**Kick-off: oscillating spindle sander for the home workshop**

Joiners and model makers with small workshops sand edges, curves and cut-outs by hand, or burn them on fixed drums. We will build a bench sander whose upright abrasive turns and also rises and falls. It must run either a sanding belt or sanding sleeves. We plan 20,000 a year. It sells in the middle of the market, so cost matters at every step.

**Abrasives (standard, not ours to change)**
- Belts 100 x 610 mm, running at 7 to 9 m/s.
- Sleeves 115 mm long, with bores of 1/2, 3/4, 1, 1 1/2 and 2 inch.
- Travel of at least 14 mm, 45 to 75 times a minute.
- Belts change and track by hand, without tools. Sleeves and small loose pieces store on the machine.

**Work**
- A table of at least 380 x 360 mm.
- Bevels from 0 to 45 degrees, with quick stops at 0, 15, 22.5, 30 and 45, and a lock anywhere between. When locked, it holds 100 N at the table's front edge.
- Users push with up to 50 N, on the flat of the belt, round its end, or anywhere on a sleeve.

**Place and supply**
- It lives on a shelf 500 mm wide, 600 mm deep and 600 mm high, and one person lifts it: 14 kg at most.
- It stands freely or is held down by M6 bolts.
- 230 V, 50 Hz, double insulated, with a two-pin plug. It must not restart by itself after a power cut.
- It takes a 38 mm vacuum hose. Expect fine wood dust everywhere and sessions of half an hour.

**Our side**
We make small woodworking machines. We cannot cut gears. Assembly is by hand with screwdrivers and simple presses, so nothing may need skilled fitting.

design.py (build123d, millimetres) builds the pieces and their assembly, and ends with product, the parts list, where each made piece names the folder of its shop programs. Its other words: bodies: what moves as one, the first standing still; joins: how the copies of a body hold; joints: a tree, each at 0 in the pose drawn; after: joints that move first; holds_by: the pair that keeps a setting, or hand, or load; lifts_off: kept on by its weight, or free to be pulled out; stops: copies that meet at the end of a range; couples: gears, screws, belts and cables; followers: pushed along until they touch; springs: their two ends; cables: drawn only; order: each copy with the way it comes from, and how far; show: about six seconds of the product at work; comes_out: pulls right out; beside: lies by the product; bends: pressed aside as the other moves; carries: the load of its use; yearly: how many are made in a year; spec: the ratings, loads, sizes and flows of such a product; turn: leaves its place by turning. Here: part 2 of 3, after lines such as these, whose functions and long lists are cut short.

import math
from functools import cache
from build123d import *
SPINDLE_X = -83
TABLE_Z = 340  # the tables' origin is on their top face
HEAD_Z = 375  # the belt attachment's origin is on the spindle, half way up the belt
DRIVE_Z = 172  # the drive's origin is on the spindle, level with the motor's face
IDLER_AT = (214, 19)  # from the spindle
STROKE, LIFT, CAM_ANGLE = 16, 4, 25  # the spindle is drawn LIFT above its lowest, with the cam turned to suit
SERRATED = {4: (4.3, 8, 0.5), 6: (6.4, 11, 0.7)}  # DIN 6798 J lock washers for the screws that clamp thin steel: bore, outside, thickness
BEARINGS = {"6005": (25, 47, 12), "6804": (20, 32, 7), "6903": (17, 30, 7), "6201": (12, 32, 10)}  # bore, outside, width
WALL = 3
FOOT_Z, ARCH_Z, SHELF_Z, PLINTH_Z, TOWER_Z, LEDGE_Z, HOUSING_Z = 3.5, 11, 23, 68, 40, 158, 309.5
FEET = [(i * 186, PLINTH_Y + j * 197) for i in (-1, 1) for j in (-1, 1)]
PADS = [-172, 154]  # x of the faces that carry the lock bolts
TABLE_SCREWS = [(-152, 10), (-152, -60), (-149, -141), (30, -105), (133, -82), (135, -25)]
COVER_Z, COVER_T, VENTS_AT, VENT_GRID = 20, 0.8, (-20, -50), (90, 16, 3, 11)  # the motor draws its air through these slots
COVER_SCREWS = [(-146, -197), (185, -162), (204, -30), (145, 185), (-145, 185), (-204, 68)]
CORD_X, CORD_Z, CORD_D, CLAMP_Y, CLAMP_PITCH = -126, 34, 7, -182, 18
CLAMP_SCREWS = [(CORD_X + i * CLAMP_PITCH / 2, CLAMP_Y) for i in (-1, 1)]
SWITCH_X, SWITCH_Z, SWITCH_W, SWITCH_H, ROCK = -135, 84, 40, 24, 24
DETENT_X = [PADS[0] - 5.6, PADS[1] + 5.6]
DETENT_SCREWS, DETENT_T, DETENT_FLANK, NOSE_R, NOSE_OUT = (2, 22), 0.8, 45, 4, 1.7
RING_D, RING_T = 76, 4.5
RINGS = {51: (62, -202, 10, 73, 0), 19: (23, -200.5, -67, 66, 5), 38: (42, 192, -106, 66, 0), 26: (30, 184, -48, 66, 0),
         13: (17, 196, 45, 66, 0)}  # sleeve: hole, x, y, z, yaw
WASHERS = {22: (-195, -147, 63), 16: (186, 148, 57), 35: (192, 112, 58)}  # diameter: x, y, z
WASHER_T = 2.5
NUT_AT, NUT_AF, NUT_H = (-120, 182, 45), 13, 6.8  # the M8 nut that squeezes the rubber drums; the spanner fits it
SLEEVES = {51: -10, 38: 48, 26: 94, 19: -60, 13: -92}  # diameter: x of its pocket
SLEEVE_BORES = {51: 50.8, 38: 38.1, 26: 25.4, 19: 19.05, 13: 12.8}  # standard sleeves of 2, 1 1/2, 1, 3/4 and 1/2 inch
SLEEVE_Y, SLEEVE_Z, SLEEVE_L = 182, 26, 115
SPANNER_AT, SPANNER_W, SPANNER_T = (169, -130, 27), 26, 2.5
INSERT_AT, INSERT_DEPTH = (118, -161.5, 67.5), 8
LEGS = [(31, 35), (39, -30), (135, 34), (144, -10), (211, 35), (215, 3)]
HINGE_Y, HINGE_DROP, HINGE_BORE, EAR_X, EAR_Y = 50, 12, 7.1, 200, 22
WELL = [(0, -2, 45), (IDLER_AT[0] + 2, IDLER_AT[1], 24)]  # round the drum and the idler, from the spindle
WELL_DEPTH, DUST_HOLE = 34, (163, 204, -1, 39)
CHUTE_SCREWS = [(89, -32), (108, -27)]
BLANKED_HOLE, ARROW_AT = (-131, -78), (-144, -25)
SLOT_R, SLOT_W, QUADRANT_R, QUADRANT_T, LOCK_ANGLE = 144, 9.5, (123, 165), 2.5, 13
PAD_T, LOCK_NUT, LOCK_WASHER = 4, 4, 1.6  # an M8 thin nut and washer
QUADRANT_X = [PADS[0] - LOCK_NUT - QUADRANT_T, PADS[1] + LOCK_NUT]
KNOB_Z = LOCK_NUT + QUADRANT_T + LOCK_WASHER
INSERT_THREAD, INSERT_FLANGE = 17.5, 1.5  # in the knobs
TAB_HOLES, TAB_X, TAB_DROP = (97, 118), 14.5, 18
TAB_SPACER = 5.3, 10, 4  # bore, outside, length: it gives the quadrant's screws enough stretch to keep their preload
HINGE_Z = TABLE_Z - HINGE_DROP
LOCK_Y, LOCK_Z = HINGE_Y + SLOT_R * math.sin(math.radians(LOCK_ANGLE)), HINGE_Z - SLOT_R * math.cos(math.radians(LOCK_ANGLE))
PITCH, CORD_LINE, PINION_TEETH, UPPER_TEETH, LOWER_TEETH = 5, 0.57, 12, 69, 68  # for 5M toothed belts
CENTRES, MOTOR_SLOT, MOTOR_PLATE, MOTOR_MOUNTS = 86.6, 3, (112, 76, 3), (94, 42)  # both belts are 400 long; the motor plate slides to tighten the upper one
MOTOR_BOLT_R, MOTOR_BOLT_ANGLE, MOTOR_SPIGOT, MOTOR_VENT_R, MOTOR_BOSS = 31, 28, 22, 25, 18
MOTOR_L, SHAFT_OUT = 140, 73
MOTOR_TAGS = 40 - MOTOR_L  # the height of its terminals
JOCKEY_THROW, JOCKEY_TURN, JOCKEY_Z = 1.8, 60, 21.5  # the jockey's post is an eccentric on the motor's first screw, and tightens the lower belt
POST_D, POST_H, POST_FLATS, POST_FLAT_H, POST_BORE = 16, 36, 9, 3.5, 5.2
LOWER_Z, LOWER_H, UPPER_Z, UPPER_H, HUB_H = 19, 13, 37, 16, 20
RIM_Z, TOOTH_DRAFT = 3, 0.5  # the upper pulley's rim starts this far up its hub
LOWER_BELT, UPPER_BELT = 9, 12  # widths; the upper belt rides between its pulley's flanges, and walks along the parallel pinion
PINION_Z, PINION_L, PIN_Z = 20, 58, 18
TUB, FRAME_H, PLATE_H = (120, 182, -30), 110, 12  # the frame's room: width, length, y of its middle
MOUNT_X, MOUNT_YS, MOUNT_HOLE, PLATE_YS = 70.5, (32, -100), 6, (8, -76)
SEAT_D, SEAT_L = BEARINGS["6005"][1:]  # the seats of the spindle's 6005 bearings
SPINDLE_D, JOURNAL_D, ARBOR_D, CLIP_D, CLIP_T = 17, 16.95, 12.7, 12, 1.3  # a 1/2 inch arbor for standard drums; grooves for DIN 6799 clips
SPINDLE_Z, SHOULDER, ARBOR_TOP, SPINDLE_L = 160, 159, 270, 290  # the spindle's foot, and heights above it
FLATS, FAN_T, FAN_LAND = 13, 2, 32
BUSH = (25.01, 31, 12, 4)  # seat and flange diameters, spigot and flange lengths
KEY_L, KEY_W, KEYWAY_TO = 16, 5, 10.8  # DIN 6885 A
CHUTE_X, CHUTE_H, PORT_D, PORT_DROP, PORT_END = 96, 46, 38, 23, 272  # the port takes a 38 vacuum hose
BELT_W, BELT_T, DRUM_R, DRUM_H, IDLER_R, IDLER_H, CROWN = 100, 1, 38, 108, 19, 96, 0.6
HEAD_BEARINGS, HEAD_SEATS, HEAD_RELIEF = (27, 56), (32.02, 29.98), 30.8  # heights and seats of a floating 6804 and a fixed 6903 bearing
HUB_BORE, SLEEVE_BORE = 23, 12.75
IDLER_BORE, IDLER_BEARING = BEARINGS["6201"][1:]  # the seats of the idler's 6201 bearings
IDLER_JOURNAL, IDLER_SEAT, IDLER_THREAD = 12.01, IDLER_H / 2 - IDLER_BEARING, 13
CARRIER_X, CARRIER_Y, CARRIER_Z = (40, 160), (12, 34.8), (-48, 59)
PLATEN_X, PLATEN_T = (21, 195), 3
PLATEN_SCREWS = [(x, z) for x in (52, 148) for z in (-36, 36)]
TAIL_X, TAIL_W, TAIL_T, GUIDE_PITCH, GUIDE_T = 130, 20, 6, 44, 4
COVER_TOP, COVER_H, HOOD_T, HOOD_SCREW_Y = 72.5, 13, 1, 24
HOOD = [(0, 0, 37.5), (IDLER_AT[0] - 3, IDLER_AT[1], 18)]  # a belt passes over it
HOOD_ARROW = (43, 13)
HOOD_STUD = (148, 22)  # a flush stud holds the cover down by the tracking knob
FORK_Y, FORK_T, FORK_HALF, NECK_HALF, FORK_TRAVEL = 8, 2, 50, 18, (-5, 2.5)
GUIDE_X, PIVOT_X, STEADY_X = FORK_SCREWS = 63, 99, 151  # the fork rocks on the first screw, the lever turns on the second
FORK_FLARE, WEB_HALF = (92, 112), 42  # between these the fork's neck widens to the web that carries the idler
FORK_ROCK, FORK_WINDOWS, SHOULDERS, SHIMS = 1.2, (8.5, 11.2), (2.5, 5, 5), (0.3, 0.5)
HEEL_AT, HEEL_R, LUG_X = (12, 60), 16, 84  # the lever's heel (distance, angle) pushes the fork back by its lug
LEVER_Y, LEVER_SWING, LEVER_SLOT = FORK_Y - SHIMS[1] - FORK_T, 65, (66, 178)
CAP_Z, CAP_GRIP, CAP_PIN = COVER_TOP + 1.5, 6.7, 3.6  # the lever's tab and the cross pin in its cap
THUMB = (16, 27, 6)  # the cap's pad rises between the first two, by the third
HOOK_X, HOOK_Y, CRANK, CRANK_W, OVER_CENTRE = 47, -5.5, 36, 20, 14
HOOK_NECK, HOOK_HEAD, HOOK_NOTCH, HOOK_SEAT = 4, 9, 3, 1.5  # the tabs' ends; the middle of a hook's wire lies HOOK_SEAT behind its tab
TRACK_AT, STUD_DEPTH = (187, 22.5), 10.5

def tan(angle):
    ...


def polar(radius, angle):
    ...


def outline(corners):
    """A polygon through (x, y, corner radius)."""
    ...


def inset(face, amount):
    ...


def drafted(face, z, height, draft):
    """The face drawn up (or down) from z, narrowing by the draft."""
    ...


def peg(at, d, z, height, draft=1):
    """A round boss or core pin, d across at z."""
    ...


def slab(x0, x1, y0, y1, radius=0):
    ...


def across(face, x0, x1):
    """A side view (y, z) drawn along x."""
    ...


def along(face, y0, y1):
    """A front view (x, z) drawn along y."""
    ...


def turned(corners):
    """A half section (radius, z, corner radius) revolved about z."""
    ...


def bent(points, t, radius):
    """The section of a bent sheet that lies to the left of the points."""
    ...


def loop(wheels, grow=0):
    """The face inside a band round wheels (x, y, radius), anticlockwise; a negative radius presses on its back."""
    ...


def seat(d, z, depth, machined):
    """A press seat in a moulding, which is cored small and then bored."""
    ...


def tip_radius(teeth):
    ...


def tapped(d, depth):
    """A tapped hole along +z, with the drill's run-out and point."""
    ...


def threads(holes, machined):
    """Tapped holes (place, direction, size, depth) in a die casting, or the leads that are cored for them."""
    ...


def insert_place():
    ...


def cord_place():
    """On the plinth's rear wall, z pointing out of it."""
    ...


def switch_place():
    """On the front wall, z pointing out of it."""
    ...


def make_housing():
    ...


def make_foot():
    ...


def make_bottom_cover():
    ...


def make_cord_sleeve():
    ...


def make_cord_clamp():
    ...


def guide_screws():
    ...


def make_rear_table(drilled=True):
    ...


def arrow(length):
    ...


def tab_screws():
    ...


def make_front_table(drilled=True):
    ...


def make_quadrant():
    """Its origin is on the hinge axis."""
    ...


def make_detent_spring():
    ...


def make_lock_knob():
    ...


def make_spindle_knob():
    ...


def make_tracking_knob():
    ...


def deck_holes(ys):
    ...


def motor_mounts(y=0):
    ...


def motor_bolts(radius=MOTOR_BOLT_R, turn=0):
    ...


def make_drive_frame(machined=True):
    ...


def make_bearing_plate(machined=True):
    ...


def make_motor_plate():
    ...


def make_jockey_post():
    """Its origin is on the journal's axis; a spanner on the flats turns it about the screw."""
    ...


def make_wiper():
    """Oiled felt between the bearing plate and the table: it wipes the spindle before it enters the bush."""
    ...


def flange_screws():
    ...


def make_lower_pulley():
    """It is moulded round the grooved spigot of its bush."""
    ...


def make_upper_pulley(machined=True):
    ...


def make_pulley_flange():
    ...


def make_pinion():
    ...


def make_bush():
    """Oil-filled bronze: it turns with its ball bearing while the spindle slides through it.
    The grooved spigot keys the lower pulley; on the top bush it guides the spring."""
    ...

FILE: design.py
def clip_heights():
    """The cam holds the hub against the upper clip; the lower one leaves it 0.3."""
    hub = DRIVE_Z + UPPER_Z + LIFT - SPINDLE_Z
    return hub - 0.3 - CLIP_T, hub + HUB_H

@cache
def make_spindle():
    journal, arbor, step = JOURNAL_D / 2, ARBOR_D / 2, SHOULDER + FAN_T - 0.2
    with BuildPart() as spindle:
        add(turned([(0, 0), (journal - 1, 0), (journal, 1), (journal, step), (arbor, step), (arbor, ARBOR_TOP - 0.5), (arbor - 0.5, ARBOR_TOP),
                    (3.1, ARBOR_TOP), (3.1, ARBOR_TOP + 2.5), (4, ARBOR_TOP + 2.5), (4, SPINDLE_L - 1), (3, SPINDLE_L), (0, SPINDLE_L)]))
        add([Pos(0, 0, z - 0.025) * make_ring(CLIP_D, 20, CLIP_T + 0.05) for z in clip_heights()], mode=Mode.SUBTRACT)
        with Locations(*[(i * (FLATS / 2 + 2), 0, SHOULDER + 2) for i in (-1, 1)]):
            Box(4, 20, 4, mode=Mode.SUBTRACT)
        add(key_place() * make_key(), mode=Mode.SUBTRACT)
    return spindle.part


def key_place():
    return Location((SPINDLE_D / 2 - 3, 0, clip_heights()[1] - HUB_H / 2), (0, 90, 0))


@cache
def make_fan_washer():
    """Four lands carry fins that are bent down; the drum's dogs drop into the wide gaps between them."""
    with BuildPart() as fan:
        with BuildSketch():
            with PolarLocations(0, 4):
                add(outline([(10, 0, 0), (50, 0, 0), (*polar(50, FAN_LAND), 0), (*polar(10, FAN_LAND), 0)]))
            Circle(33, mode=Mode.INTERSECT)
            Circle(26)
            with PolarLocations(0, 4):
                add(slab(18, 40, -6, 6), mode=Mode.SUBTRACT)
        extrude(amount=FAN_T)
        with BuildSketch():
            Circle(SPINDLE_D / 2 + 0.1)
            Rectangle(FLATS + 0.2, 20, mode=Mode.INTERSECT)
        extrude(amount=FAN_T, mode=Mode.SUBTRACT)
        fin = across(bent([(7, FAN_T), (2.5, FAN_T), (2.5, -7)], FAN_T, 1), 21, 30)
        add([Rot(0, 0, 90 * k) * fin for k in range(4)])
    return fan.part


@cache
def make_tail_guide():
    slot = slab(-TAIL_W / 2 - 0.6, TAIL_W / 2 + 0.6, -TAIL_T / 2 - 0.15, TAIL_T / 2 + 0.15, 0.5)
    with BuildPart() as guide:
        add(drafted(slab(-GUIDE_PITCH / 2 - 6, GUIDE_PITCH / 2 + 6, -8, 8, 5), 0, GUIDE_T, 1))
        add(drafted(inset(slot, -3.6), 0, 14, 1))
        # The slot opens into a funnel that finds the tail
        add([drafted(inset(slot, -14 * tan(0.6)), 14, -14, 0.6), drafted(inset(slot, -2.4), 14, -2.8, 40)], mode=Mode.SUBTRACT)
        with GridLocations(GUIDE_PITCH, 0, 2, 1):
            Hole(2.3)
    return guide.part


def chute_form(wall):
    return drafted((loop(WELL, 2 - wall) & slab(CHUTE_X + wall, 300, -100, 100)).face(), 0, wall - CHUTE_H, 1)


@cache
def make_dust_chute():
    """Its origin is on the spindle, under the well's floor."""
    screws = [(x - SPINDLE_X, y) for x, y in CHUTE_SCREWS]
    port = Plane((IDLER_AT[0], IDLER_AT[1], -PORT_DROP), z_dir=(1, 0, 0))
    with BuildPart() as chute:
        add(chute_form(0))
        add(drafted(outline([(screws[0][0] - 14, -10, 0), (screws[0][0] - 9, -42, 7), (screws[1][0] + 8, -34, 7), (screws[1][0] + 12, 0, 0)]), 0, -4, 1))
        add(port * peg((0, 0), PORT_D + 0.8, 0, PORT_END - IDLER_AT[0], 0.6))
        add(chute_form(2.5), mode=Mode.SUBTRACT)
        add(port * peg((0, 0), PORT_D - 5, PORT_END - IDLER_AT[0], IDLER_AT[0] - PORT_END, 0.6), mode=Mode.SUBTRACT)
        add([peg(at, 5.5, 0, -4, 0.6) for at in screws], mode=Mode.SUBTRACT)
    return chute.part


# ---- Belt attachment
@cache
def make_drum(machined=True):
    half = DRUM_H / 2
    rim = [(DRUM_R, half), (DRUM_R, -half)] if machined else [(DRUM_R + 0.3, half), (DRUM_R + 1, 0), (DRUM_R + 0.3, -half)]
    bore = [(HUB_BORE / 2, -15), (HUB_BORE / 2, 15)] if machined else [(11.25, -15), (10.85, 0), (11.25, 15)]
    with BuildPart() as drum:
        add(turned([*bore, (14.5, 15), (15, 2, 1.5), (34, 2, 1.5), (35, half), *rim, (35, -half), (34, -2, 1.5), (15, -2, 1.5), (14.5, -15)]))
        # Four dogs reach into the fan washer, whose lands drive them
        dog = drafted(slab(27, 36, -0.8, 5.2), 0, -half - FAN_T, 1)
        add([Rot(0, 0, FAN_LAND + 90 * k) * dog for k in range(4)])
    return drum.part


def sleeve_profile():
    low, high = HEAD_BEARINGS
    return [(8.3, high + 7), (8.505, high + 6.4), (8.505, high), (9.8, high), (9.8, low + 8), (10.005, low + 7), (10.005, low),
            (11.3, low), (11.3, 16), (11.52, 15), (11.52, -15), (12.5, -15)]


@cache
def make_drum_sleeve():
    with BuildPart() as sleeve:
        add(turned([*sleeve_profile(), (12.5, -DRUM_H / 2), (SLEEVE_BORE / 2, -DRUM_H / 2), (SLEEVE_BORE / 2, HEAD_BEARINGS[1] + 7)]))
    return sleeve.part


@cache
def make_carrier(machined=True):
    (x0, x1), (y0, y1), (z0, z1), (low, high) = CARRIER_X, CARRIER_Y, CARRIER_Z, HEAD_BEARINGS
    front, deck, hood, tip = Plane.XZ.offset(-y0), z1 - 4, COVER_TOP - HOOD_T, z0 - 32
    bays = [slab(a, b, c, d, 3) for a, b in ((x0 + 3.5, 79), (82, 118), (121, x1 - 3.5)) for c, d in ((z0 + 3.5, 14), (17, z1 - 3))]
    with BuildPart() as carrier:
        # Bearing head, and the spine that the cover lies on
        add(Solid.extrude(Pos(0, 0, deck) * loop([(0, 0, 34), (x0 + 2, (y0 + y1) / 2, 10)]), (0, 0, z1 - deck)))
        add([peg((0, 0), 39.5, deck, low - 1 - deck), peg((0, 0), 38, z1, high + 9 - z1, 3)])
        add(across(outline([(y0, z1 - 1, 0), (y0 + 4, z1 - 1, 0), (y0 + 3, hood, 0), (y0, hood, 0)]), 14, x1 - 3))
        add([peg((0, i * HOOD_SCREW_Y), 9.5, z1, hood - z1, 2) for i in (-1, 1)] + [drafted(slab(-4, 4, -HOOD_SCREW_Y, HOOD_SCREW_Y), z1, high + 8 - z1, 3)])
        # Ribbed body behind the platen, with its tail, its pads for the fork and two ribs under the cover's stud
        add(front * drafted(slab(x0, x1, z0, z1 + 0.5, 3), 0, y0 - y1, 1))
        add([front * drafted(bay, y0 - y1, y1 - y0 - WALL, 1.5) for bay in bays], mode=Mode.SUBTRACT)
        add([front * peg(at, 10.5, -1, y0 - y1 + 1, 2) for at in PLATEN_SCREWS])
        add([front * peg(at, 5.5, 0, -7, 4) for at in PLATEN_SCREWS], mode=Mode.SUBTRACT)
        add(front * drafted(slab(TAIL_X - TAIL_W / 2, TAIL_X + TAIL_W / 2, tip, z0 + 2, 2), 0, -TAIL_T, 1.5))
        add(across(outline([(y0 + TAIL_T - 3, tip, 0), (y0 + TAIL_T, tip, 0), (y0 + TAIL_T, tip + 4, 0)]), x0, x1), mode=Mode.SUBTRACT)
        add([front * peg((x, 0), d, 0, y0 - FORK_Y - FORK_T, 5) for x, d in ((GUIDE_X, 16), (PIVOT_X, 20))])
        add(front * drafted(slab(STEADY_X - 6, STEADY_X + 5, -20, 20, 3), 0, y0 - FORK_Y - FORK_T, 5))
        add([front * peg((x, 0), d, -1, -6, 3) for x, d in zip(FORK_SCREWS, (10.5, 10.5, 13))])
        add([front * drafted(slab(x - 1.6, x + 1.6, z1 - 1, hood), -1, -15, 1) for x in (HOOD_STUD[0] - 4.2, HOOD_STUD[0] + 4.2)])
        add(peg((0, 0), 26, high + 7, 20, 0), mode=Mode.SUBTRACT)
        add(threads(carrier_threads(), machined), mode=Mode.SUBTRACT)
        if machined:
            add([peg((0, 0), d, low - 1, end + 1 - low, 0) for d, end in head_bores()], mode=Mode.SUBTRACT)
            add(peg(HOOD_STUD, 4.5, z1 + 1, -6, 0), mode=Mode.SUBTRACT)
        else:
            add([peg((0, 0), 31.5, low - 1, 8.7, 1.5), peg((0, 0), 29.5, low, high + 6.7 - low, 1.2)], mode=Mode.SUBTRACT)
    return carrier.part


def head_bores():
    """Diameter and upper end of the fixed seat, the relief under it and the floating seat."""
    low, high = HEAD_BEARINGS
    return [(HEAD_SEATS[1], high + 7), (HEAD_RELIEF, high - 1), (HEAD_SEATS[0], low + 8)]


def carrier_threads():
    """Place, direction, size and depth of each tapped hole."""
    return [*[((x, CARRIER_Y[1], z), (0, -1, 0), 4, 11) for x, z in PLATEN_SCREWS], *[((x, FORK_Y + FORK_T, 0), (0, 1, 0), 5, 11) for x in FORK_SCREWS],
            *[((0, i * HOOD_SCREW_Y, COVER_TOP - HOOD_T), (0, 0, -1), 4, 9) for i in (-1, 1)]]


@cache
def make_platen():
    with BuildPart() as platen:
        with BuildSketch():
            add(slab(*PLATEN_X, -BELT_W / 2, BELT_W / 2 + 2, 4))
        extrude(amount=-PLATEN_T)
        with Locations(*[(x, -z) for x, z in PLATEN_SCREWS]):
            CounterSinkHole(2.25, 4.48, counter_sink_angle=90)
    return platen.part


def hood_plan(grow):
    return loop(HOOD, grow)


def hood_form(wall, trim=0):
    with BuildPart() as form:
        add(drafted(hood_plan(trim * tan(14) - wall / math.cos(math.radians(14))), -COVER_H - trim, COVER_H + trim - wall, 14))
        fillet(form.edges().group_by(Axis.Z)[-1], 3 - wall)
        # An embossed arrow shows the way that the belt runs
        extrude(Location((*HOOD_ARROW, -wall), 180) * inset(arrow(30), wall / 2), 0.4, dir=(0, 0, 1))
    return form.part


def hood_holes():
    with BuildSketch() as sketch:
        Circle(16.5)
        with GridLocations(0, 2 * HOOD_SCREW_Y, 1, 2):
            Circle(2.2)
        with Locations(HOOD_STUD):
            Circle(2)
        add(slab(*LEVER_SLOT, LEVER_Y - 0.7, LEVER_Y + FORK_T + 0.7, 0.5))
        with Locations((TRACK_AT[0] + sum(FORK_TRAVEL) / 2, TRACK_AT[1])):
            SlotCenterToCenter(FORK_TRAVEL[1] - FORK_TRAVEL[0] + 1, 5.6)
    return sketch.sketch

@cache
def make_top_cover():
    with BuildPart() as cover:
        add(hood_form(0))
        add(hood_form(HOOD_T), mode=Mode.SUBTRACT)
        extrude(hood_holes(), amount=-2 * HOOD_T, mode=Mode.SUBTRACT)
    return cover.part


def hook_notches(x, y):
    """They leave a headed neck on a tab. The spring's hook stands upright round it, clear of the belt."""
    near, far = y + HOOK_NOTCH / 2, y - HOOK_NOTCH / 2
    side = outline([(near, HOOK_NECK / 2, 1), (near, 20, 0), (far - 5, 20, 0), (far - 5, HOOK_HEAD / 2, 0), (far, HOOK_HEAD / 2, 1), (far, HOOK_NECK / 2, 1)])
    notch = across(side, x, x + FORK_T)
    return [notch, notch.mirror(Plane.XY)]

@cache
def make_fork():
    t, back, (x, y) = FORK_T, FORK_Y + FORK_T, IDLER_AT
    top, ear = FORK_HALF + t, (170, 193)
    with BuildPart() as fork:
        with BuildSketch(Plane.XZ.offset(-FORK_Y)):
            half = [(HOOK_X + 2 * t, NECK_HALF, 0), (FORK_FLARE[0], NECK_HALF, 10), (FORK_FLARE[1], WEB_HALF, 10), (ear[0], WEB_HALF, 4),
                    (ear[0], top - 2 * t, 0), (ear[1], top - 2 * t, 0)]
            add(outline([(a, -b, r) for a, b, r in half] + half[::-1]))
            with Locations((GUIDE_X - sum(FORK_TRAVEL) / 2, 0)):
                SlotCenterToCenter(FORK_TRAVEL[1] - FORK_TRAVEL[0], 7.3, mode=Mode.SUBTRACT)
            for at, height in zip(FORK_SCREWS[1:], FORK_WINDOWS):
                with Locations((at - sum(FORK_TRAVEL) / 2, 0)):
                    RectangleRounded(15.5, height, 2, mode=Mode.SUBTRACT)
        extrude(amount=-t)
        add(across(bent([(back + t + 1, top), (FORK_Y, top), (FORK_Y, -top), (back + t + 1, -top)], t, t), *ear))
        for z in (FORK_HALF, -top):
            with BuildSketch(Plane.XY.offset(z)):
                add(outline([(ear[0], back + t, 0), (x + 9, back + t, 6), (x + 9, y + 12, 8), (ear[0], y + 12, 5)]))
                with Locations(IDLER_AT):
                    Circle(3.1, mode=Mode.SUBTRACT)
            extrude(amount=t)
        add(peg(TRACK_AT, 6.4, FORK_HALF, t, 0), mode=Mode.SUBTRACT)  # for an M5 self-clinching nut
        # The lug that the lever's heel pushes, and the tab that the tension spring hooks into
        add(across(bent([(back, NECK_HALF - 1), (back, NECK_HALF + 2 * t), (back - 8, NECK_HALF + 2 * t)], t, t), LUG_X - 10, LUG_X))
        add(Solid.extrude(Pos(0, 0, -NECK_HALF) * bent([(HOOK_X + 6, back), (HOOK_X, back), (HOOK_X, HOOK_Y - 5)], t, t), (0, 0, 2 * NECK_HALF)))
        add(hook_notches(HOOK_X, HOOK_Y), mode=Mode.SUBTRACT)
    return fork.part


@cache
def make_tension_lever():
    """Its origin is on the pivot; x runs along the crank that pulls the spring."""
    t, stop, top, tip = FORK_T, LEVER_SLOT[1] - PIVOT_X, COVER_TOP - HOOD_T, CAP_Z + CAP_GRIP
    arm = outline([(-16, -4, 7), (-2, -14, 7), (25, 8, 0), (stop, top - 3, 2), (stop, tip, 1), (stop - 10, tip, 1), (stop - 10, top - 1, 2)])
    with BuildPart() as lever:
        with BuildSketch(Plane.XZ):
            add(arm, rotation=OVER_CENTRE)
            add(slab(0, CRANK - t, -CRANK_W / 2, CRANK_W / 2))
            with Locations(polar(HEEL_AT[0], HEEL_AT[1] + OVER_CENTRE)):
                Circle(HEEL_R)
            Circle(3.65, mode=Mode.SUBTRACT)
            with Locations(Vector(stop - 5, CAP_Z + CAP_PIN).rotate(Axis.Z, OVER_CENTRE)):
                Circle(1.1, mode=Mode.SUBTRACT)
        extrude(amount=-t)
        add(Solid.extrude(Pos(0, 0, -CRANK_W / 2) * bent([(CRANK + t, HOOK_Y - LEVER_Y - 5), (CRANK + t, t), (CRANK - t - 1, t)], t, t), (0, 0, CRANK_W)))
        add(hook_notches(CRANK, HOOK_Y - LEVER_Y), mode=Mode.SUBTRACT)
    return lever.part


@cache
def make_lever_cap(drilled=True):
    knee, tip, rise = THUMB
    with BuildPart() as cap:
        add(along(outline([(0, 0, 0), (knee, 0, 0), (tip, rise, 0), (tip - 1, rise + 2, 0), (knee - 0.5, 2.5, 3), (0, 2.5, 0)]), -9, 3))
        add(Solid.extrude(slab(-9, tip, -8, 2.4, 4.5), (0, 0, 12)), mode=Mode.INTERSECT)
        add(drafted(slab(-7.2, 7.2, -3.2, 2.9, 2), 0, CAP_GRIP + 1.8, 2))
        add(drafted(slab(-5.2, 5.2, -1.2, 1.2), 0, CAP_GRIP, 0.6), mode=Mode.SUBTRACT)
        if drilled:  # for its pin
            with Locations((0, 0, CAP_PIN)):
                Cylinder(1, 8, rotation=(90, 0, 0), mode=Mode.SUBTRACT)
    return cap.part


@cache
def make_idler_drum(machined=True):
    half = IDLER_H / 2
    with BuildPart() as idler:
        add(turned([(IDLER_R - CROWN, half), (15.1, half), (14.6, 0), (15.1, -half), (IDLER_R - CROWN, -half), (IDLER_R, 0)]))
        add([seat(IDLER_BORE, end * half, -end * IDLER_BEARING, machined) for end in (-1, 1)], mode=Mode.SUBTRACT)
    return idler.part


@cache
def make_idler_shaft():
    journal = IDLER_JOURNAL / 2
    with BuildPart() as shaft:
        add(turned([(0, 0), (7.5, 0), (7.5, IDLER_SEAT), (journal, IDLER_SEAT), (journal, FORK_HALF - 0.5), (5.5, FORK_HALF), (0, FORK_HALF)]))
        add(Plane((0, 0, FORK_HALF), z_dir=(0, 0, -1)) * tapped(6, IDLER_THREAD), mode=Mode.SUBTRACT)
        mirror(about=Plane.XY)
    return shaft.part


# ---- Accessories
@cache
def make_table_ring(sleeve):
    hole = RINGS[sleeve][0]
    with BuildPart() as ring:
        add(peg((0, 0), RING_D, 0, RING_T))
        add(peg((0, 0), hole, RING_T, -RING_T), mode=Mode.SUBTRACT)
        for radius, start in ((29, 0), (21, 22.5)):
            if radius > hole / 2 + 4:
                add([peg(polar(radius, start + 45 * k), 4.2, RING_T, -RING_T) for k in range(8)], mode=Mode.SUBTRACT)
    return ring.part


@cache
def make_table_insert():
    """It fills the belt well when a sleeve is used, lying on the ledge and on its legs. Its origin is on the spindle, in its top face."""
    with BuildPart() as insert:
        add(drafted(loop(WELL, -0.3), 0, -INSERT_DEPTH, 2))
        add(drafted(loop(WELL, -3), -INSERT_DEPTH, INSERT_DEPTH - WALL, 2), mode=Mode.SUBTRACT)
        add([peg((0, 0), RING_D + 5, -1, 1 - INSERT_DEPTH), drafted(slab(30, 55, -11, 11, 9), -1, 1 - INSERT_DEPTH, 1)])
        add([drafted((loop(WELL, -2) & slab(-50, 0, -3, 50)).face(), -1, 1 - INSERT_DEPTH, 1), drafted(slab(-43, -38, -12, 0, 1), -1, 1 - INSERT_DEPTH, 1)])
        add([peg(at, 5, -1, 1 - WELL_DEPTH, 0.7) for at in LEGS])
        add([peg((0, 0), RING_D + 0.6, 0, -RING_T), drafted(slab(30, 52, -8, 8, 7), 0, -RING_T, 2), drafted(slab(-41.5, -34, -9, -3), 0, -RING_T, 2)], mode=Mode.SUBTRACT)
        add([peg((0, 0), 70, -RING_T, RING_T - INSERT_DEPTH, 0), peg((182, 16), 19, 0, -WALL, 0)], mode=Mode.SUBTRACT)
        add([peg(at, 6.5, 0, -1, 45) for at in LEGS + [(215, 19)]], mode=Mode.SUBTRACT)
    return insert.part


@cache
def make_spanner():
    t, knee, reach, angle = SPANNER_T, 107, 30, 32
    head = Plane((t / 2, 0, knee), x_dir=(0, 1, 0), z_dir=(math.cos(math.radians(angle)), 0, math.sin(math.radians(angle))))
    with BuildPart() as spanner:
        add(along(bent([(t / 2, 0), (t / 2, knee), (t / 2 + polar(reach, 90 + angle)[0], knee + polar(reach, 90 + angle)[1])], t, 4), -SPANNER_W / 2, SPANNER_W / 2))
        with BuildSketch(head):
            add(slab(-20, 20, 8, reach + 1))
            add(outline([(-SPANNER_W / 2, 0, 0), (SPANNER_W / 2, 0, 0), (SPANNER_W / 2, reach, 10), (-SPANNER_W / 2, reach, 10)]), mode=Mode.SUBTRACT)
            with Locations((0, reach - 13)):
                RegularPolygon(NUT_AF / 2 + 0.15, 6, major_radius=False)
        extrude(amount=-t, mode=Mode.SUBTRACT)
    return spanner.part


@cache
def make_ring(bore, outside, height):
    """Washers, rubber drums, sleeves and bearing rings; coil springs are drawn like this too."""
    with BuildPart() as ring:
        with BuildSketch():
            Circle(outside / 2)
            Circle(bore / 2, mode=Mode.SUBTRACT)
        extrude(amount=height)
    return ring.part


def make_spindle_washer(d):
    return make_ring(8.4, d, WASHER_T)


def make_rubber_drum(d):
    """It slips into its sleeve, and swells when the spindle nut squeezes it."""
    return make_ring(ARBOR_D + 0.1, SLEEVE_BORES[d] - 0.15, SLEEVE_L)


# ---- Bought parts
def make_sanding_sleeve(d):
    return make_ring(SLEEVE_BORES[d], SLEEVE_BORES[d] + 2, SLEEVE_L)


def make_race(name, outer):
    bore, outside, width = BEARINGS[name]
    split = bore + 0.32 * (outside - bore)
    return make_ring(split + 0.6, outside, width) if outer else make_ring(bore, split, width)


@cache
def make_screw(d, length, head_d, head_h, drive="cross", point=0):
    with BuildPart() as screw:
        add(turned([(0, -length), (d / 2 - (0.4 if point else 0.1) * d, -length), (d / 2, (point or 0.1) * d - length), (d / 2, 0), (head_d / 2, 0),
                    (head_d / 2, head_h, 0.65 * head_h), (0, head_h)]))
        with BuildSketch(Plane.XY.offset(head_h)):
            if drive == "cross":
                Rectangle(d, d / 5)
                Rectangle(d / 5, d)
            else:
                RegularPolygon(0.31 * d, 6, major_radius=False)
        extrude(amount=-0.6 * head_h, mode=Mode.SUBTRACT)
    return screw.part


def make_tapping(d, length):
    return make_screw(d, length, round(1.9 * d, 1), round(0.83 * d, 1), point=0.8)


def make_pan(d, length):
    return make_screw(d, length, *{4: (8, 3.1), 5: (9.5, 3.7)}[d])


@cache
def make_countersunk(d, length):
    with BuildPart() as screw:
        add(turned([(0, -length), (d / 2, -length), (d / 2, -0.62 * d), (1.12 * d, 0), (0, 0)]))
        with BuildSketch():
            RegularPolygon(0.31 * d, 6, major_radius=False)
        extrude(amount=-0.4 * d, mode=Mode.SUBTRACT)
    return screw.part


@cache
def make_shoulder_screw(shoulder):
    """DIN 923 M5; its origin is on the shoulder's seat."""
    with BuildPart() as screw:
        add(turned([(0, -7), (2.5, -7), (2.5, 0), (3.5, 0), (3.5, shoulder), (5.5, shoulder), (5.5, shoulder + 2.7, 1.2), (0, shoulder + 2.7)]))
        with Locations((0, 0, shoulder + 2.7)):
            Box(12, 1.2, 2.6, mode=Mode.SUBTRACT)
    return screw.part


@cache
def make_nut(d, height, threaded=True):
    with BuildPart() as nut:
        with BuildSketch():
            RegularPolygon({4: 3.5, 5: 4, 8: 6.5}[d], 6, major_radius=False)
            if threaded:
                Circle(d / 2, mode=Mode.SUBTRACT)
        extrude(amount=height)
    return nut.part


@cache
def make_nylon_nut(d):
    hexagon, collar, height = {4: (3.2, 6.2, 5), 5: (4.7, 7, 6.2)}[d]
    with BuildPart() as nut:
        add([make_nut(d, hexagon), make_ring(d, collar, height)])
    return nut.part


def make_serrated_washer(d):
    # Pressed flat, and drawn without its teeth
    return make_ring(*SERRATED[d])


def make_spring_pin(d, length):
    """ISO 8752 as it sits in its hole, along z about its middle."""
    return Pos(0, 0, -length / 2) * make_ring(0.6 * d, d + 0.04, length)


@cache
def make_bolt(d, length):
    with BuildPart() as bolt:
        add([make_nut(d, {5: 3.5, 8: 5.3}[d], threaded=False), peg((0, 0), d, 0, -length, 0)])
    return bolt.part


@cache
def make_knob_insert(bored=True):
    """Blind; its flange bears on the work, and its hexagon and groove hold it in the knob."""
    with BuildPart() as insert:
        with BuildSketch():
            RegularPolygon(5, 6, major_radius=False)
        extrude(amount=INSERT_THREAD + 1)
        add(peg((0, 0), 16, 0, INSERT_FLANGE, 0))
        add(Pos(0, 0, 12) * make_ring(9.4, 16, 3), mode=Mode.SUBTRACT)
        if bored:
            add(peg((0, 0), 8, 0, INSERT_THREAD, 0), mode=Mode.SUBTRACT)
    return insert.part


@cache
def make_clinch_nut():
    return turned([(2.5, -0.9), (3.2, -0.9), (3.2, 0), (4.35, 0), (4.35, 2), (2.5, 2)])


@cache
def make_clip():
    with BuildPart() as clip:
        add(make_ring(CLIP_D, 23, CLIP_T))
        with Locations((-8, 0, 0)):
            Box(16, 10.5, 4, mode=Mode.SUBTRACT)
    return clip.part


@cache
def make_key():
    with BuildPart() as key:
        with BuildSketch():
            SlotOverall(KEY_L, KEY_W)
        extrude(amount=KEY_W)
    return key.part


@cache
def make_band(wheels, thickness, width):
    # The toothed belts are drawn without their teeth
    with BuildPart() as band:
        with BuildSketch():
            add(loop(wheels, thickness))
            add(loop(wheels), mode=Mode.SUBTRACT)
        extrude(amount=width)
    return band.part


@cache
def make_motor():
    with BuildPart() as motor:
        add(turned([(0, -MOTOR_L), (20, -MOTOR_L, 4), (20, 12 - MOTOR_L), (38, 12 - MOTOR_L, 4), (38, 0), (MOTOR_SPIGOT / 2, 0), (MOTOR_SPIGOT / 2, 2.5), (0, 2.5)]))
        with Locations((0, 0, 30 - MOTOR_L)):
            Cylinder(8, 88, rotation=(0, 90, 0))
        with Locations((0, 40, MOTOR_TAGS)), GridLocations(16, 0, 2, 1):
            Box(6.3, 14, 0.8)
        add([peg(at, 5, 0, -13, 0) for at in motor_bolts()], mode=Mode.SUBTRACT)
        # The shaft lies open at the brush end, where an anvil backs it while the pinion is pressed on
        Hole(4.05)
        # Its fan draws air in at the brush end and blows it out through the face
        add([peg(at, 16, 0, -6, 0) for at in motor_bolts(MOTOR_VENT_R, 45)] + [peg(polar(27, 45 * k), 12, 12 - MOTOR_L, 6, 0) for k in range(8)], mode=Mode.SUBTRACT)
    return motor.part


@cache
def make_motor_shaft():
    with BuildPart() as shaft:
        add(peg((0, 0), 8.02, -MOTOR_L, MOTOR_L + SHAFT_OUT, 0))
        with Locations((0, 0, PINION_Z + PIN_Z)):
            Cylinder(1.5, 10, rotation=(0, 90, 0), mode=Mode.SUBTRACT)
    return shaft.part


@cache
def make_switch():
    """It snaps into its window; the panel's face is z = 0."""
    with BuildPart() as switch:
        add(Solid.extrude(slab(-SWITCH_W / 2, SWITCH_W / 2, -SWITCH_H / 2, SWITCH_H / 2), (0, 0, -32)))
        add(Solid.extrude(slab(-SWITCH_W / 2 - 4, SWITCH_W / 2 + 4, -SWITCH_H / 2 - 4, SWITCH_H / 2 + 4, 3), (0, 0, 4)))
        add([along(outline([(i * SWITCH_W / 2, -WALL, 0), (i * (SWITCH_W / 2 + 0.8), -WALL, 0), (i * SWITCH_W / 2, -12, 0)]), -4, 4) for i in (-1, 1)])
        with Locations((0, 0, -36)), GridLocations(22, 12, 2, 2):
            Box(6.3, 0.8, 10)
        add(Solid.extrude(Pos(0, 0, 4) * slab(-17, 17, -9.1, 9.1), (0, 0, -10)), mode=Mode.SUBTRACT)
        Cylinder(1.55, SWITCH_H - 2, rotation=(90, 0, 0), mode=Mode.SUBTRACT)
    return switch.part


@cache
def make_rocker():
    with BuildPart() as rocker:
        add(along(outline([(-15, -3, 0), (15, -3, 0), (15, 9, 1), (0, 6, 10), (-15, 9, 1)]), -9, 9))
        Cylinder(1.5, SWITCH_H - 2.2, rotation=(90, 0, 0))
    return rocker.part


@cache
def make_plug():
    """CEE 7/17, with two 4.8 pins 19 apart; its face is z = 0."""
    with BuildPart() as plug:
        add(turned([(0, 0), (18.3, 0, 1), (18.3, -7, 1), (0, -7)]))
        for z, size in ((-7, (31, 17, 4)), (-18, (26, 16, 4)), (-36, (16, 13, 4))):
            with BuildSketch(Plane.XY.offset(z)):
                RectangleRounded(*size)
        loft(ruled=True)
        add(peg((0, 0), 12.5, -36, -20, 3))
        add([Pos(0, 0, z) * make_ring(9, 16, 2) for z in (-42, -47, -52)], mode=Mode.SUBTRACT)
        with Locations((0, 17, -3), (0, -17, -3)):
            Box(5, 8, 10, mode=Mode.SUBTRACT)
        add(peg((0, 11), 5.5, 0, -7, 0), mode=Mode.SUBTRACT)
    return plug.part


@cache
def make_plug_pin():
    return turned([(0, 0), (2.4, 0), (2.4, 19, 2), (0, 19)])


# ---- Places
TABLE, HEAD, DRIVE, SPINDLE = Pos(0, 0, TABLE_Z), Pos(SPINDLE_X, 0, HEAD_Z), Pos(SPINDLE_X, 0, DRIVE_Z), Pos(SPINDLE_X, 0, SPINDLE_Z)
MOTOR = DRIVE * Pos(0, -CENTRES, -MOTOR_PLATE[2])
JOCKEY_AT = tuple(Vector(0, -CENTRES) + Vector(motor_bolts()[0]) + Vector(polar(JOCKEY_THROW, JOCKEY_TURN)))[:2]
JOCKEY = DRIVE * Location(JOCKEY_AT, JOCKEY_TURN)
LOWER, UPPER = DRIVE * Pos(0, 0, LOWER_Z) * Rot(0, 0, CAM_ANGLE), DRIVE * Pos(0, 0, UPPER_Z + LIFT)
PULLEY_TOPS = [LOWER * Pos(0, 0, LOWER_H), UPPER * Pos(0, 0, RIM_Z + UPPER_H)]
CHUTE = Pos(SPINDLE_X, 0, TABLE_Z - WELL_DEPTH - WALL)
LEVER = HEAD * Pos(PIVOT_X, LEVER_Y) * Rot(0, OVER_CENTRE, 0)
CAP = HEAD * Pos(LEVER_SLOT[1] - 5, LEVER_Y + FORK_T / 2, CAP_Z)
TRACK, IDLER = HEAD * Pos(*TRACK_AT), HEAD * Pos(*IDLER_AT)
LOCKS = [Location((x, LOCK_Y, LOCK_Z), (0, turn, 0)) for x, turn in zip(PADS, (-90, 90))]
PLUG = Location((-226, -320, 18.3), (0, -90, 0))
FLIP, REARWARD = Rot(180, 0, 0), Rot(90, 0, 0)
TOP_BEARING_Z = FRAME_H + PLATE_H - WALL - SEAT_L
SEAT_Z = UPPER_Z + LIFT + HUB_H + CLIP_T
RETURN_L = TOP_BEARING_Z - BUSH[3] - SEAT_Z - 3
BAY_TOP = CARRIER_Z[1] - 3 - (CARRIER_Y[1] - HOOD_STUD[1] + 3.5) * tan(1.5)  # where the cover's nut bears in the carrier
UNDER_WASHER = COVER_TOP - HOOD_T - 1.25  # it rocks on the stud to lie flat under the cover; drawn square
TRACK_L = UNDER_WASHER - FORK_HALF - FORK_T
HOOK_FORK = (HEAD * Pos(HOOK_X - HOOK_SEAT, HOOK_Y)).position
HOOK_LEVER = (LEVER * Pos(CRANK + FORK_T + HOOK_SEAT, HOOK_Y - LEVER_Y)).position
TENSION_L = (HOOK_LEVER - HOOK_FORK).length  # at work; the free spring is 12.2 shorter, so it pulls 115 N
PINION_WHEEL = (0, -CENTRES, tip_radius(PINION_TEETH))


def ring_place(sleeve):
    _, x, y, z, yaw = RINGS[sleeve]
    return Pos(x, y, z) * Rot(0, 0, yaw) * Rot(0, 90, 0) * Pos(0, 0, -RING_T / 2)


def washer_place(d):
    return Pos(*WASHERS[d]) * Rot(0, 90, 0) * Pos(0, 0, -WASHER_T / 2)


def sleeve_place(d):
    return Pos(SLEEVES[d], SLEEVE_Y, SLEEVE_Z)


if __name__ == "__main__":
    assembly = Compound(children=[
        Location() * make_housing(),  # Housing-1
        *[Pos(*at) * make_foot() for at in FEET],  # Foot
        Pos(0, 0, COVER_Z) * make_bottom_cover(),  # Bottom cover-1
        cord_place() * make_cord_sleeve(),  # Cord sleeve-1
        Pos(CORD_X, CLAMP_Y, CORD_Z) * make_cord_clamp(),  # Cord clamp-1
        switch_place() * make_switch(),  # Switch-1
        switch_place() * Rot(0, -ROCK / 2, 0) * make_rocker(),  # Switch rocker-1
        PLUG * make_plug(),  # Plug-1

        *[PLUG * Pos(x, 0) * make_plug_pin() for x in (-9.5, 9.5)],  # Plug pin
        TABLE * make_rear_table(),  # Rear table-1
        TABLE * make_front_table(),  # Front table-1
        *[Pos(x, HINGE_Y, HINGE_Z) * make_quadrant() for x in QUADRANT_X],  # Quadrant

        *[Pos(x, DETENT_SCREWS[0], LEDGE_Z) * make_detent_spring() for x in DETENT_X],  # Detent spring
        *[lock * Pos(0, 0, -PAD_T) * FLIP * make_bolt(8, 25) for lock in LOCKS],  # Lock bolt
        *[lock * make_nut(8, LOCK_NUT) for lock in LOCKS],  # Lock nut
        *[lock * Pos(0, 0, KNOB_Z - LOCK_WASHER) * make_ring(8.4, 16, LOCK_WASHER) for lock in LOCKS],  # Lock washer
        *[lock * Pos(0, 0, KNOB_Z) * make_lock_knob() for lock in LOCKS],  # Lock knob
        *[lock * Pos(0, 0, KNOB_Z) * make_knob_insert() for lock in LOCKS],  # Knob insert
        HEAD * Pos(0, 0, HEAD_BEARINGS[1] + 7) * make_knob_insert(),  # Knob insert-3
        *[Location((i * (EAR_X - 0.5), HINGE_Y, HINGE_Z), (0, i * 90, 0)) * make_shoulder_screw(6) for i in (-1, 1)],  # Hinge screw
        TABLE * Pos(*BLANKED_HOLE, -0.2) * peg((0, 0), 5, 0, -6, 0),  # Set screw-1
        Pos(SPINDLE_X + TAIL_X, CARRIER_Y[0] + TAIL_T / 2, TABLE_Z - WELL_DEPTH) * make_tail_guide(),  # Tail guide-1
        CHUTE * make_dust_chute(),  # Dust chute-1
        *[TABLE * Pos(*at, -1.4) * make_countersunk(5, 50) for at in CHUTE_SCREWS],  # Chute screw
        *[Pos(*at, CHUTE.position.Z - 4) * FLIP * make_nylon_nut(5) for at in CHUTE_SCREWS],  # Chute nut
        DRIVE * make_drive_frame(),  # Drive frame-1
        DRIVE * Pos(0, 0, FRAME_H) * make_bearing_plate(),  # Bearing plate-1
        MOTOR * make_motor(),  # Motor-1
        MOTOR * make_motor_shaft(),  # Motor shaft-1
        MOTOR * make_motor_plate(),  # Motor plate-1
        *[MOTOR * Pos(*at, MOTOR_PLATE[2]) * make_pan(5, 12) for at in motor_bolts()[1:]],  # Motor screw
        *[MOTOR * Pos(*at) * FLIP * make_ring(6.4, 12, 1.6) for at in motor_mounts()],  # Mount washer
        *[MOTOR * Pos(*at, -1.6) * FLIP * make_tapping(5.5, 19) for at in motor_mounts()],  # Mount screw
        MOTOR * Pos(0, 0, PINION_Z) * make_pinion(),  # Pinion-1
        MOTOR * Pos(0, 0, PINION_Z + PIN_Z) * Rot(0, 90, 0) * make_spring_pin(3, 14),  # Pinion pin-1
        *[DRIVE * Pos(0, 0, z) * make_race("6005", True) for z in (WALL, TOP_BEARING_Z)],  # Spindle bearing outer
        *[DRIVE * Pos(0, 0, z) * make_race("6005", False) for z in (WALL, TOP_BEARING_Z)],  # Spindle bearing inner
        *[place * make_bush() for place in (LOWER * Pos(0, 0, -BUSH[3]), DRIVE * Pos(0, 0, TOP_BEARING_Z) * FLIP)],  # Bush
        DRIVE * Pos(0, 0, FRAME_H + PLATE_H) * make_wiper(),  # Wiper-1
        JOCKEY * make_jockey_post(),  # Jockey post-1
        JOCKEY * Pos(0, 0, JOCKEY_Z) * make_race("6201", True),  # Jockey outer-1
        JOCKEY * Pos(0, 0, JOCKEY_Z) * make_race("6201", False),  # Jockey inner-1
        JOCKEY * Pos(-JOCKEY_THROW, 0, POST_H) * make_screw(5, 50, 8.5, 5, "socket"),  # Jockey screw-1
        LOWER * make_lower_pulley(),  # Lower pulley-1
        UPPER * make_upper_pulley(),  # Upper pulley-1
        *[top * make_pulley_flange() for top in PULLEY_TOPS],  # Pulley flange
        DRIVE * Pos(0, 0, LOWER_Z + 3) * make_band(((0, 0, tip_radius(LOWER_TEETH)), PINION_WHEEL, (*JOCKEY_AT, -IDLER_BORE / 2 - 2 * CORD_LINE)), 2 * CORD_LINE, LOWER_BELT),  # Lower belt-1
        UPPER * Pos(0, 0, RIM_Z + 3) * make_band(((0, 0, tip_radius(UPPER_TEETH)), PINION_WHEEL), 2 * CORD_LINE, UPPER_BELT),  # Upper belt-1
        SPINDLE * make_spindle(),  # Spindle-1
        SPINDLE * key_place() * make_key(),  # Key-1
        *[SPINDLE * Pos(0, 0, z) * make_clip() for z in clip_heights()],  # Clip
        DRIVE * Pos(0, 0, SEAT_Z) * make_ring(17, 30, 3),  # Spring seat-1
        DRIVE * Pos(0, 0, SEAT_Z + 3) * make_ring(26, 30, RETURN_L),  # Return spring-1
        SPINDLE * Pos(0, 0, SHOULDER) * make_fan_washer(),  # Fan washer-1
        HEAD * make_drum(),  # Drum-1
        HEAD * make_drum_sleeve(),  # Drum sleeve-1
        HEAD * Pos(0, 0, HEAD_BEARINGS[0]) * make_race("6804", True),  # Lower head bearing outer-1
        HEAD * Pos(0, 0, HEAD_BEARINGS[0]) * make_race("6804", False),  # Lower head bearing inner-1
        HEAD * Pos(0, 0, HEAD_BEARINGS[1]) * make_race("6903", True),  # Upper head bearing outer-1
        HEAD * Pos(0, 0, HEAD_BEARINGS[1]) * make_race("6903", False),  # Upper head bearing inner-1
        HEAD * Pos(0, 0, HEAD_BEARINGS[1] + 7) * make_spindle_knob(),  # Spindle knob-1
        HEAD * make_carrier(),  # Carrier-1
        HEAD * Location((0, CARRIER_Y[1] + PLATEN_T, 0), (-90, 0, 0)) * make_platen(),  # Platen-1
        *[HEAD * Location((x, CARRIER_Y[1] + PLATEN_T, z), (-90, 0, 0)) * make_countersunk(4, 12) for x, z in PLATEN_SCREWS],  # Platen screw
        HEAD * Pos(0, 0, COVER_TOP) * make_top_cover(),  # Top cover-1
        *[HEAD * Pos(0, i * HOOD_SCREW_Y, COVER_TOP) * make_serrated_washer(4) for i in (-1, 1)],  # Cover lock washer
        *[HEAD * Pos(0, i * HOOD_SCREW_Y, COVER_TOP + SERRATED[4][2]) * make_screw(4, 8, 7.6, 2.2, "socket") for i in (-1, 1)],  # Cover screw
        HEAD * Pos(*HOOD_STUD, COVER_TOP) * FLIP * peg((0, 0), 4, 0, 25, 0),  # Cover stud-1
        HEAD * Pos(*HOOD_STUD, BAY_TOP) * FLIP * make_nylon_nut(4),  # Cover nut-1
        HEAD * make_fork(),  # Fork-1
        HEAD * Pos(GUIDE_X, FORK_Y + FORK_T) * REARWARD * make_shoulder_screw(SHOULDERS[0]),  # Fork screw-1
        HEAD * Pos(PIVOT_X, FORK_Y + FORK_T) * REARWARD * make_shoulder_screw(SHOULDERS[1]),  # Lever screw-1
        HEAD * Pos(STEADY_X, FORK_Y + FORK_T) * REARWARD * make_shoulder_screw(SHOULDERS[2]),  # Steady screw-1
        HEAD * Pos(STEADY_X, FORK_Y - 0.2) * REARWARD * make_spindle_washer(22),  # Fork washer-1
        *[HEAD * Pos(x, FORK_Y + FORK_T - length + SHIMS[0]) * REARWARD * make_ring(7.1, 13, SHIMS[0]) for x, length in zip(FORK_SCREWS, SHOULDERS)],  # Head shim
        HEAD * Pos(PIVOT_X, FORK_Y) * REARWARD * make_ring(7.1, 13, SHIMS[1]),  # Lever shim-1
        LEVER * make_tension_lever(),  # Tension lever-1
        CAP * make_lever_cap(),  # Lever cap-1
        CAP * Pos(0, -0.15, CAP_PIN) * REARWARD * make_spring_pin(2, 6),  # Cap pin-1
        Plane(HOOK_FORK, z_dir=HOOK_LEVER - HOOK_FORK).location * make_ring(9.6, 14, TENSION_L),  # Tension spring-1
        IDLER * make_idler_drum(),  # Idler drum-1
        IDLER * make_idler_shaft(),  # Idler shaft-1
        *[IDLER * Pos(0, 0, z) * make_race("6201", True) for z in (-IDLER_H / 2, IDLER_SEAT)],  # Idler bearing outer
        *[IDLER * Pos(0, 0, z) * make_race("6201", False) for z in (-IDLER_H / 2, IDLER_SEAT)],  # Idler bearing inner
        *[IDLER * end * Pos(0, 0, IDLER_H / 2) * make_ring(12.1, 18, 1.8) for end in (FLIP, Location())],  # Idler shim
        *[IDLER * end * Pos(0, 0, FORK_HALF + FORK_T) * make_serrated_washer(6) for end in (FLIP, Location())],  # Idler lock washer
        *[IDLER * end * Pos(0, 0, FORK_HALF + FORK_T + SERRATED[6][2]) * make_screw(6, 12, 10.5, 3.3, "socket") for end in (FLIP, Location())],  # Idler screw
        TRACK * Pos(0, 0, FORK_HALF) * FLIP * make_clinch_nut(),  # Clinch nut-1
        TRACK * Pos(0, 0, FORK_HALF + FORK_T) * make_ring(7.2, 9, TRACK_L),  # Tracking spring-1
        *[TRACK * Pos(0, 0, z) * make_ring(5.3, 10, 1) for z in (UNDER_WASHER, COVER_TOP)],  # Washer
        TRACK * Pos(0, 0, COVER_TOP + 1) * make_ring(5, 15, 1.5),  # Rubber washer-1
        TRACK * Pos(0, 0, COVER_TOP + 2.5) * make_tracking_knob(),  # Tracking knob-1
        TRACK * Pos(0, 0, COVER_TOP + 2.5 + STUD_DEPTH) * make_bolt(5, 45),  # Tracking stud-1
        HEAD * Pos(0, 0, -BELT_W / 2) * make_band(((0, 0, DRUM_R), (*IDLER_AT, IDLER_R)), BELT_T, BELT_W),  # Abrasive belt-1
        insert_place() * make_table_insert(),  # Table insert-1
        Pos(*SPANNER_AT) * make_spanner(),  # Spanner-1
        Pos(*NUT_AT) * Pos(0, NUT_H / 2, NUT_AF / 2) * REARWARD * make_nut(8, NUT_H),  # Spindle nut-1
        ring_place(51) * make_table_ring(51),  # Table ring 51-1
        ring_place(38) * make_table_ring(38),  # Table ring 38-1
        ring_place(26) * make_table_ring(26),  # Table ring 26-1
        ring_place(19) * make_table_ring(19),  # Table ring 19-1
        ring_place(13) * make_table_ring(13),  # Table ring 13-1
        washer_place(16) * make_spindle_washer(16),  # Spindle washer 16-1
        washer_place(22) * make_spindle_washer(22),  # Spindle washer 22-1
        washer_place(35) * make_spindle_washer(35),  # Spindle washer 35-1
        sleeve_place(19) * make_rubber_drum(19),  # Rubber drum 19-1
        sleeve_place(26) * make_rubber_drum(26),  # Rubber drum 26-1
        sleeve_place(38) * make_rubber_drum(38),  # Rubber drum 38-1
        sleeve_place(51) * make_rubber_drum(51),  # Rubber drum 51-1
        sleeve_place(13) * make_sanding_sleeve(13),  # Sanding sleeve 13-1
        sleeve_place(19) * make_sanding_sleeve(19),  # Sanding sleeve 19-1
        sleeve_place(26) * make_sanding_sleeve(26),  # Sanding sleeve 26-1
        sleeve_place(38) * make_sanding_sleeve(38),  # Sanding sleeve 38-1
        sleeve_place(51) * make_sanding_sleeve(51),  # Sanding sleeve 51-1
        *[Pos(*at, HOUSING_Z - WALL) * FLIP * make_ring(5.3, 15, 1.2) for at in TABLE_SCREWS],  # Table washer
        *[Pos(*at, HOUSING_Z - WALL - 1.2) * FLIP * make_pan(5, 16) for at in TABLE_SCREWS],  # Table screw
        *[Pos(*at, COVER_Z) * FLIP * make_tapping(5.5, 19) for at in COVER_SCREWS],  # Bottom screw
        *[TABLE * Pos(*at, -TAB_DROP - QUADRANT_T) * FLIP * make_ring(*TAB_SPACER) for at in tab_screws()],  # Quadrant spacer
        *[TABLE * Pos(*at, -TAB_DROP - QUADRANT_T - TAB_SPACER[2]) * FLIP * make_pan(5, 16) for at in tab_screws()],  # Quadrant screw
        *[DRIVE * Pos(*at, FRAME_H - 4) * FLIP * make_tapping(4.8, 16) for at in deck_holes(PLATE_YS)],  # Plate screw
        *[DRIVE * Pos(*at, FRAME_H - 4) * FLIP * make_pan(5, 25) for at in deck_holes(MOUNT_YS)],  # Drive screw
        *[TABLE * Pos(*at, GUIDE_T - WELL_DEPTH) * make_pan(4, 12) for at in guide_screws()],  # Guide screw
        *[top * Pos(*at, 1) * make_tapping(3.5, 9.5) for top in PULLEY_TOPS for at in flange_screws()],  # Flange screw
        *[Pos(x, y, LEDGE_Z + DETENT_T) * make_tapping(3.5, 9.5) for x in DETENT_X for y in DETENT_SCREWS],  # Detent screw
        *[Pos(*at, CORD_Z - 6) * FLIP * make_tapping(4.2, 16) for at in CLAMP_SCREWS],  # Clamp screw
    ])


# ---- The product
def copies(name, first, last=None):
    return [f"{name}-{k}" for k in (range(first, last + 1) if last else range(1, first + 1))]


def made(name, material, finish, **more):
    return {name: {"folder": name.lower().replace(" ", "_"), "material": material, "finish": finish, **more}}


def bought(what, *names, **more):
    return {name: {"bought": what, **more} for name in names}


def bearing(number, name, play=""):
    return bought(f"BEARING {number} 2RS{play}", f"{name} outer", f"{name} inner", material="bearing steel 100Cr6", finish="steel")


def put(names, way=None, travel=40, **more):
    return {"put": [names] if isinstance(names, str) else names, **({"from": way, "travel": travel} if way else {}), **more}


def race(name, k=1):
    return [f"{name} outer-{k}", f"{name} inner-{k}"]


def at(place, *point):
    return list((place * Pos(*point)).position)


def lead(finish, d, *points):
    return {"d": d, "finish": finish, "through": [["frame", list(p), list(way)] for p, way in points]}


def coil():
    """The cord, from the plug through three turns on the bench to the sleeve; no bend is tighter than three diameters."""
    points = [Vector(p) for p in (
        at(PLUG, 0, 0, -56), (-119, -308, 12), (-54, -291, 4), (4, -276, 6), (46, -293, 5), (53, -335, 4), (16, -361, 7), (-42, -367, 8), (-92, -379, 19), (-131, -378, 19),
        (-152, -349, 12), (-137, -317, 6), (-96, -308, 4), (-45, -305, 6), (12, -300, 5), (49, -315, 10), (59, -349, 15), (34, -378, 19), (-13, -383, 20), (-72, -384, 18),
        (-128, -387, 21), (-157, -358, 18), (-148, -317, 9), (-103, -297, 10), (-49, -289, 12), (10, -286, 14), (55, -305, 15), (68, -343, 12), (48, -379, 9), (9, -399, 10),
        (-50, -408, 14), (-103, -398, 27), (-130, -349, 28), (-131, -303, 30))]
    return [(points[0], RIGHT), *[(b, (c - a).normalized()) for a, b, c in zip(points, points[1:], points[2:] + [Vector(at(cord_place(), 0, 0, 46))])]]


UP, DOWN, LEFT, RIGHT, FRONT, REAR = [0, 0, 1], [0, 0, -1], [-1, 0, 0], [1, 0, 0], [0, 1, 0], [0, -1, 0]
BLACK, ZINC, POWDER = "black plastic", "zinc steel", "#1c1c1e paint"
SPLIT = (SWITCH_X, 85, SWITCH_Z - 12)  # where the cord's sheath ends
SHEATH = (SWITCH_X, 85, SWITCH_Z + 8), at(MOTOR, 0, 70, MOTOR_TAGS)  # the ends of the motor lead's sheath
CORES = (-1, "brown plastic"), (1, "blue plastic")
DRUMS = [d for d in SLEEVES if d > 13]  # the smallest sleeve goes on the bare spindle
STORED = ["Table insert-1", "Spanner-1", *[f"Table ring {d}-1" for d in RINGS], *[f"Spindle washer {d}-1" for d in WASHERS]]
STANDING = [*[f"Rubber drum {d}-1" for d in DRUMS], "Sanding sleeve 13-1", "Spindle nut-1"]
MOTOR_NAME = "brush motor 230 V 650 W 11500 rpm, double insulated, with fan, rectifier, suppressor and thermal cut-out"

SWITCH_NAME = "two-pole no-volt switch 250 V 6 A with 4 A overload release, snap-in"


def thread(d, pitch, start, end, male=False):
    return {"male": male, "d": d, "pitch": pitch, "from": list(start), "to": list(end)}


product = {
    "name": "Oscillating edge belt and spindle sander",
    "yearly": 20000,
    "pieces": {
        **made("Housing", "PP V0", "#0d6a38 plastic"), **made("Foot", "rubber NR", "black rubber"), **made("Bottom cover", "galvanised steel DX51D", ZINC),
        **made("Cord sleeve", "TPE", "black rubber"), **made("Cord clamp", "PA6", BLACK),
        **made("Rear table", "aluminium A380", POWDER), **made("Front table", "aluminium A380", POWDER),
        **made("Quadrant", "steel DC01", ZINC), **made("Detent spring", "stainless spring steel 301", "stainless steel", flexible=True),
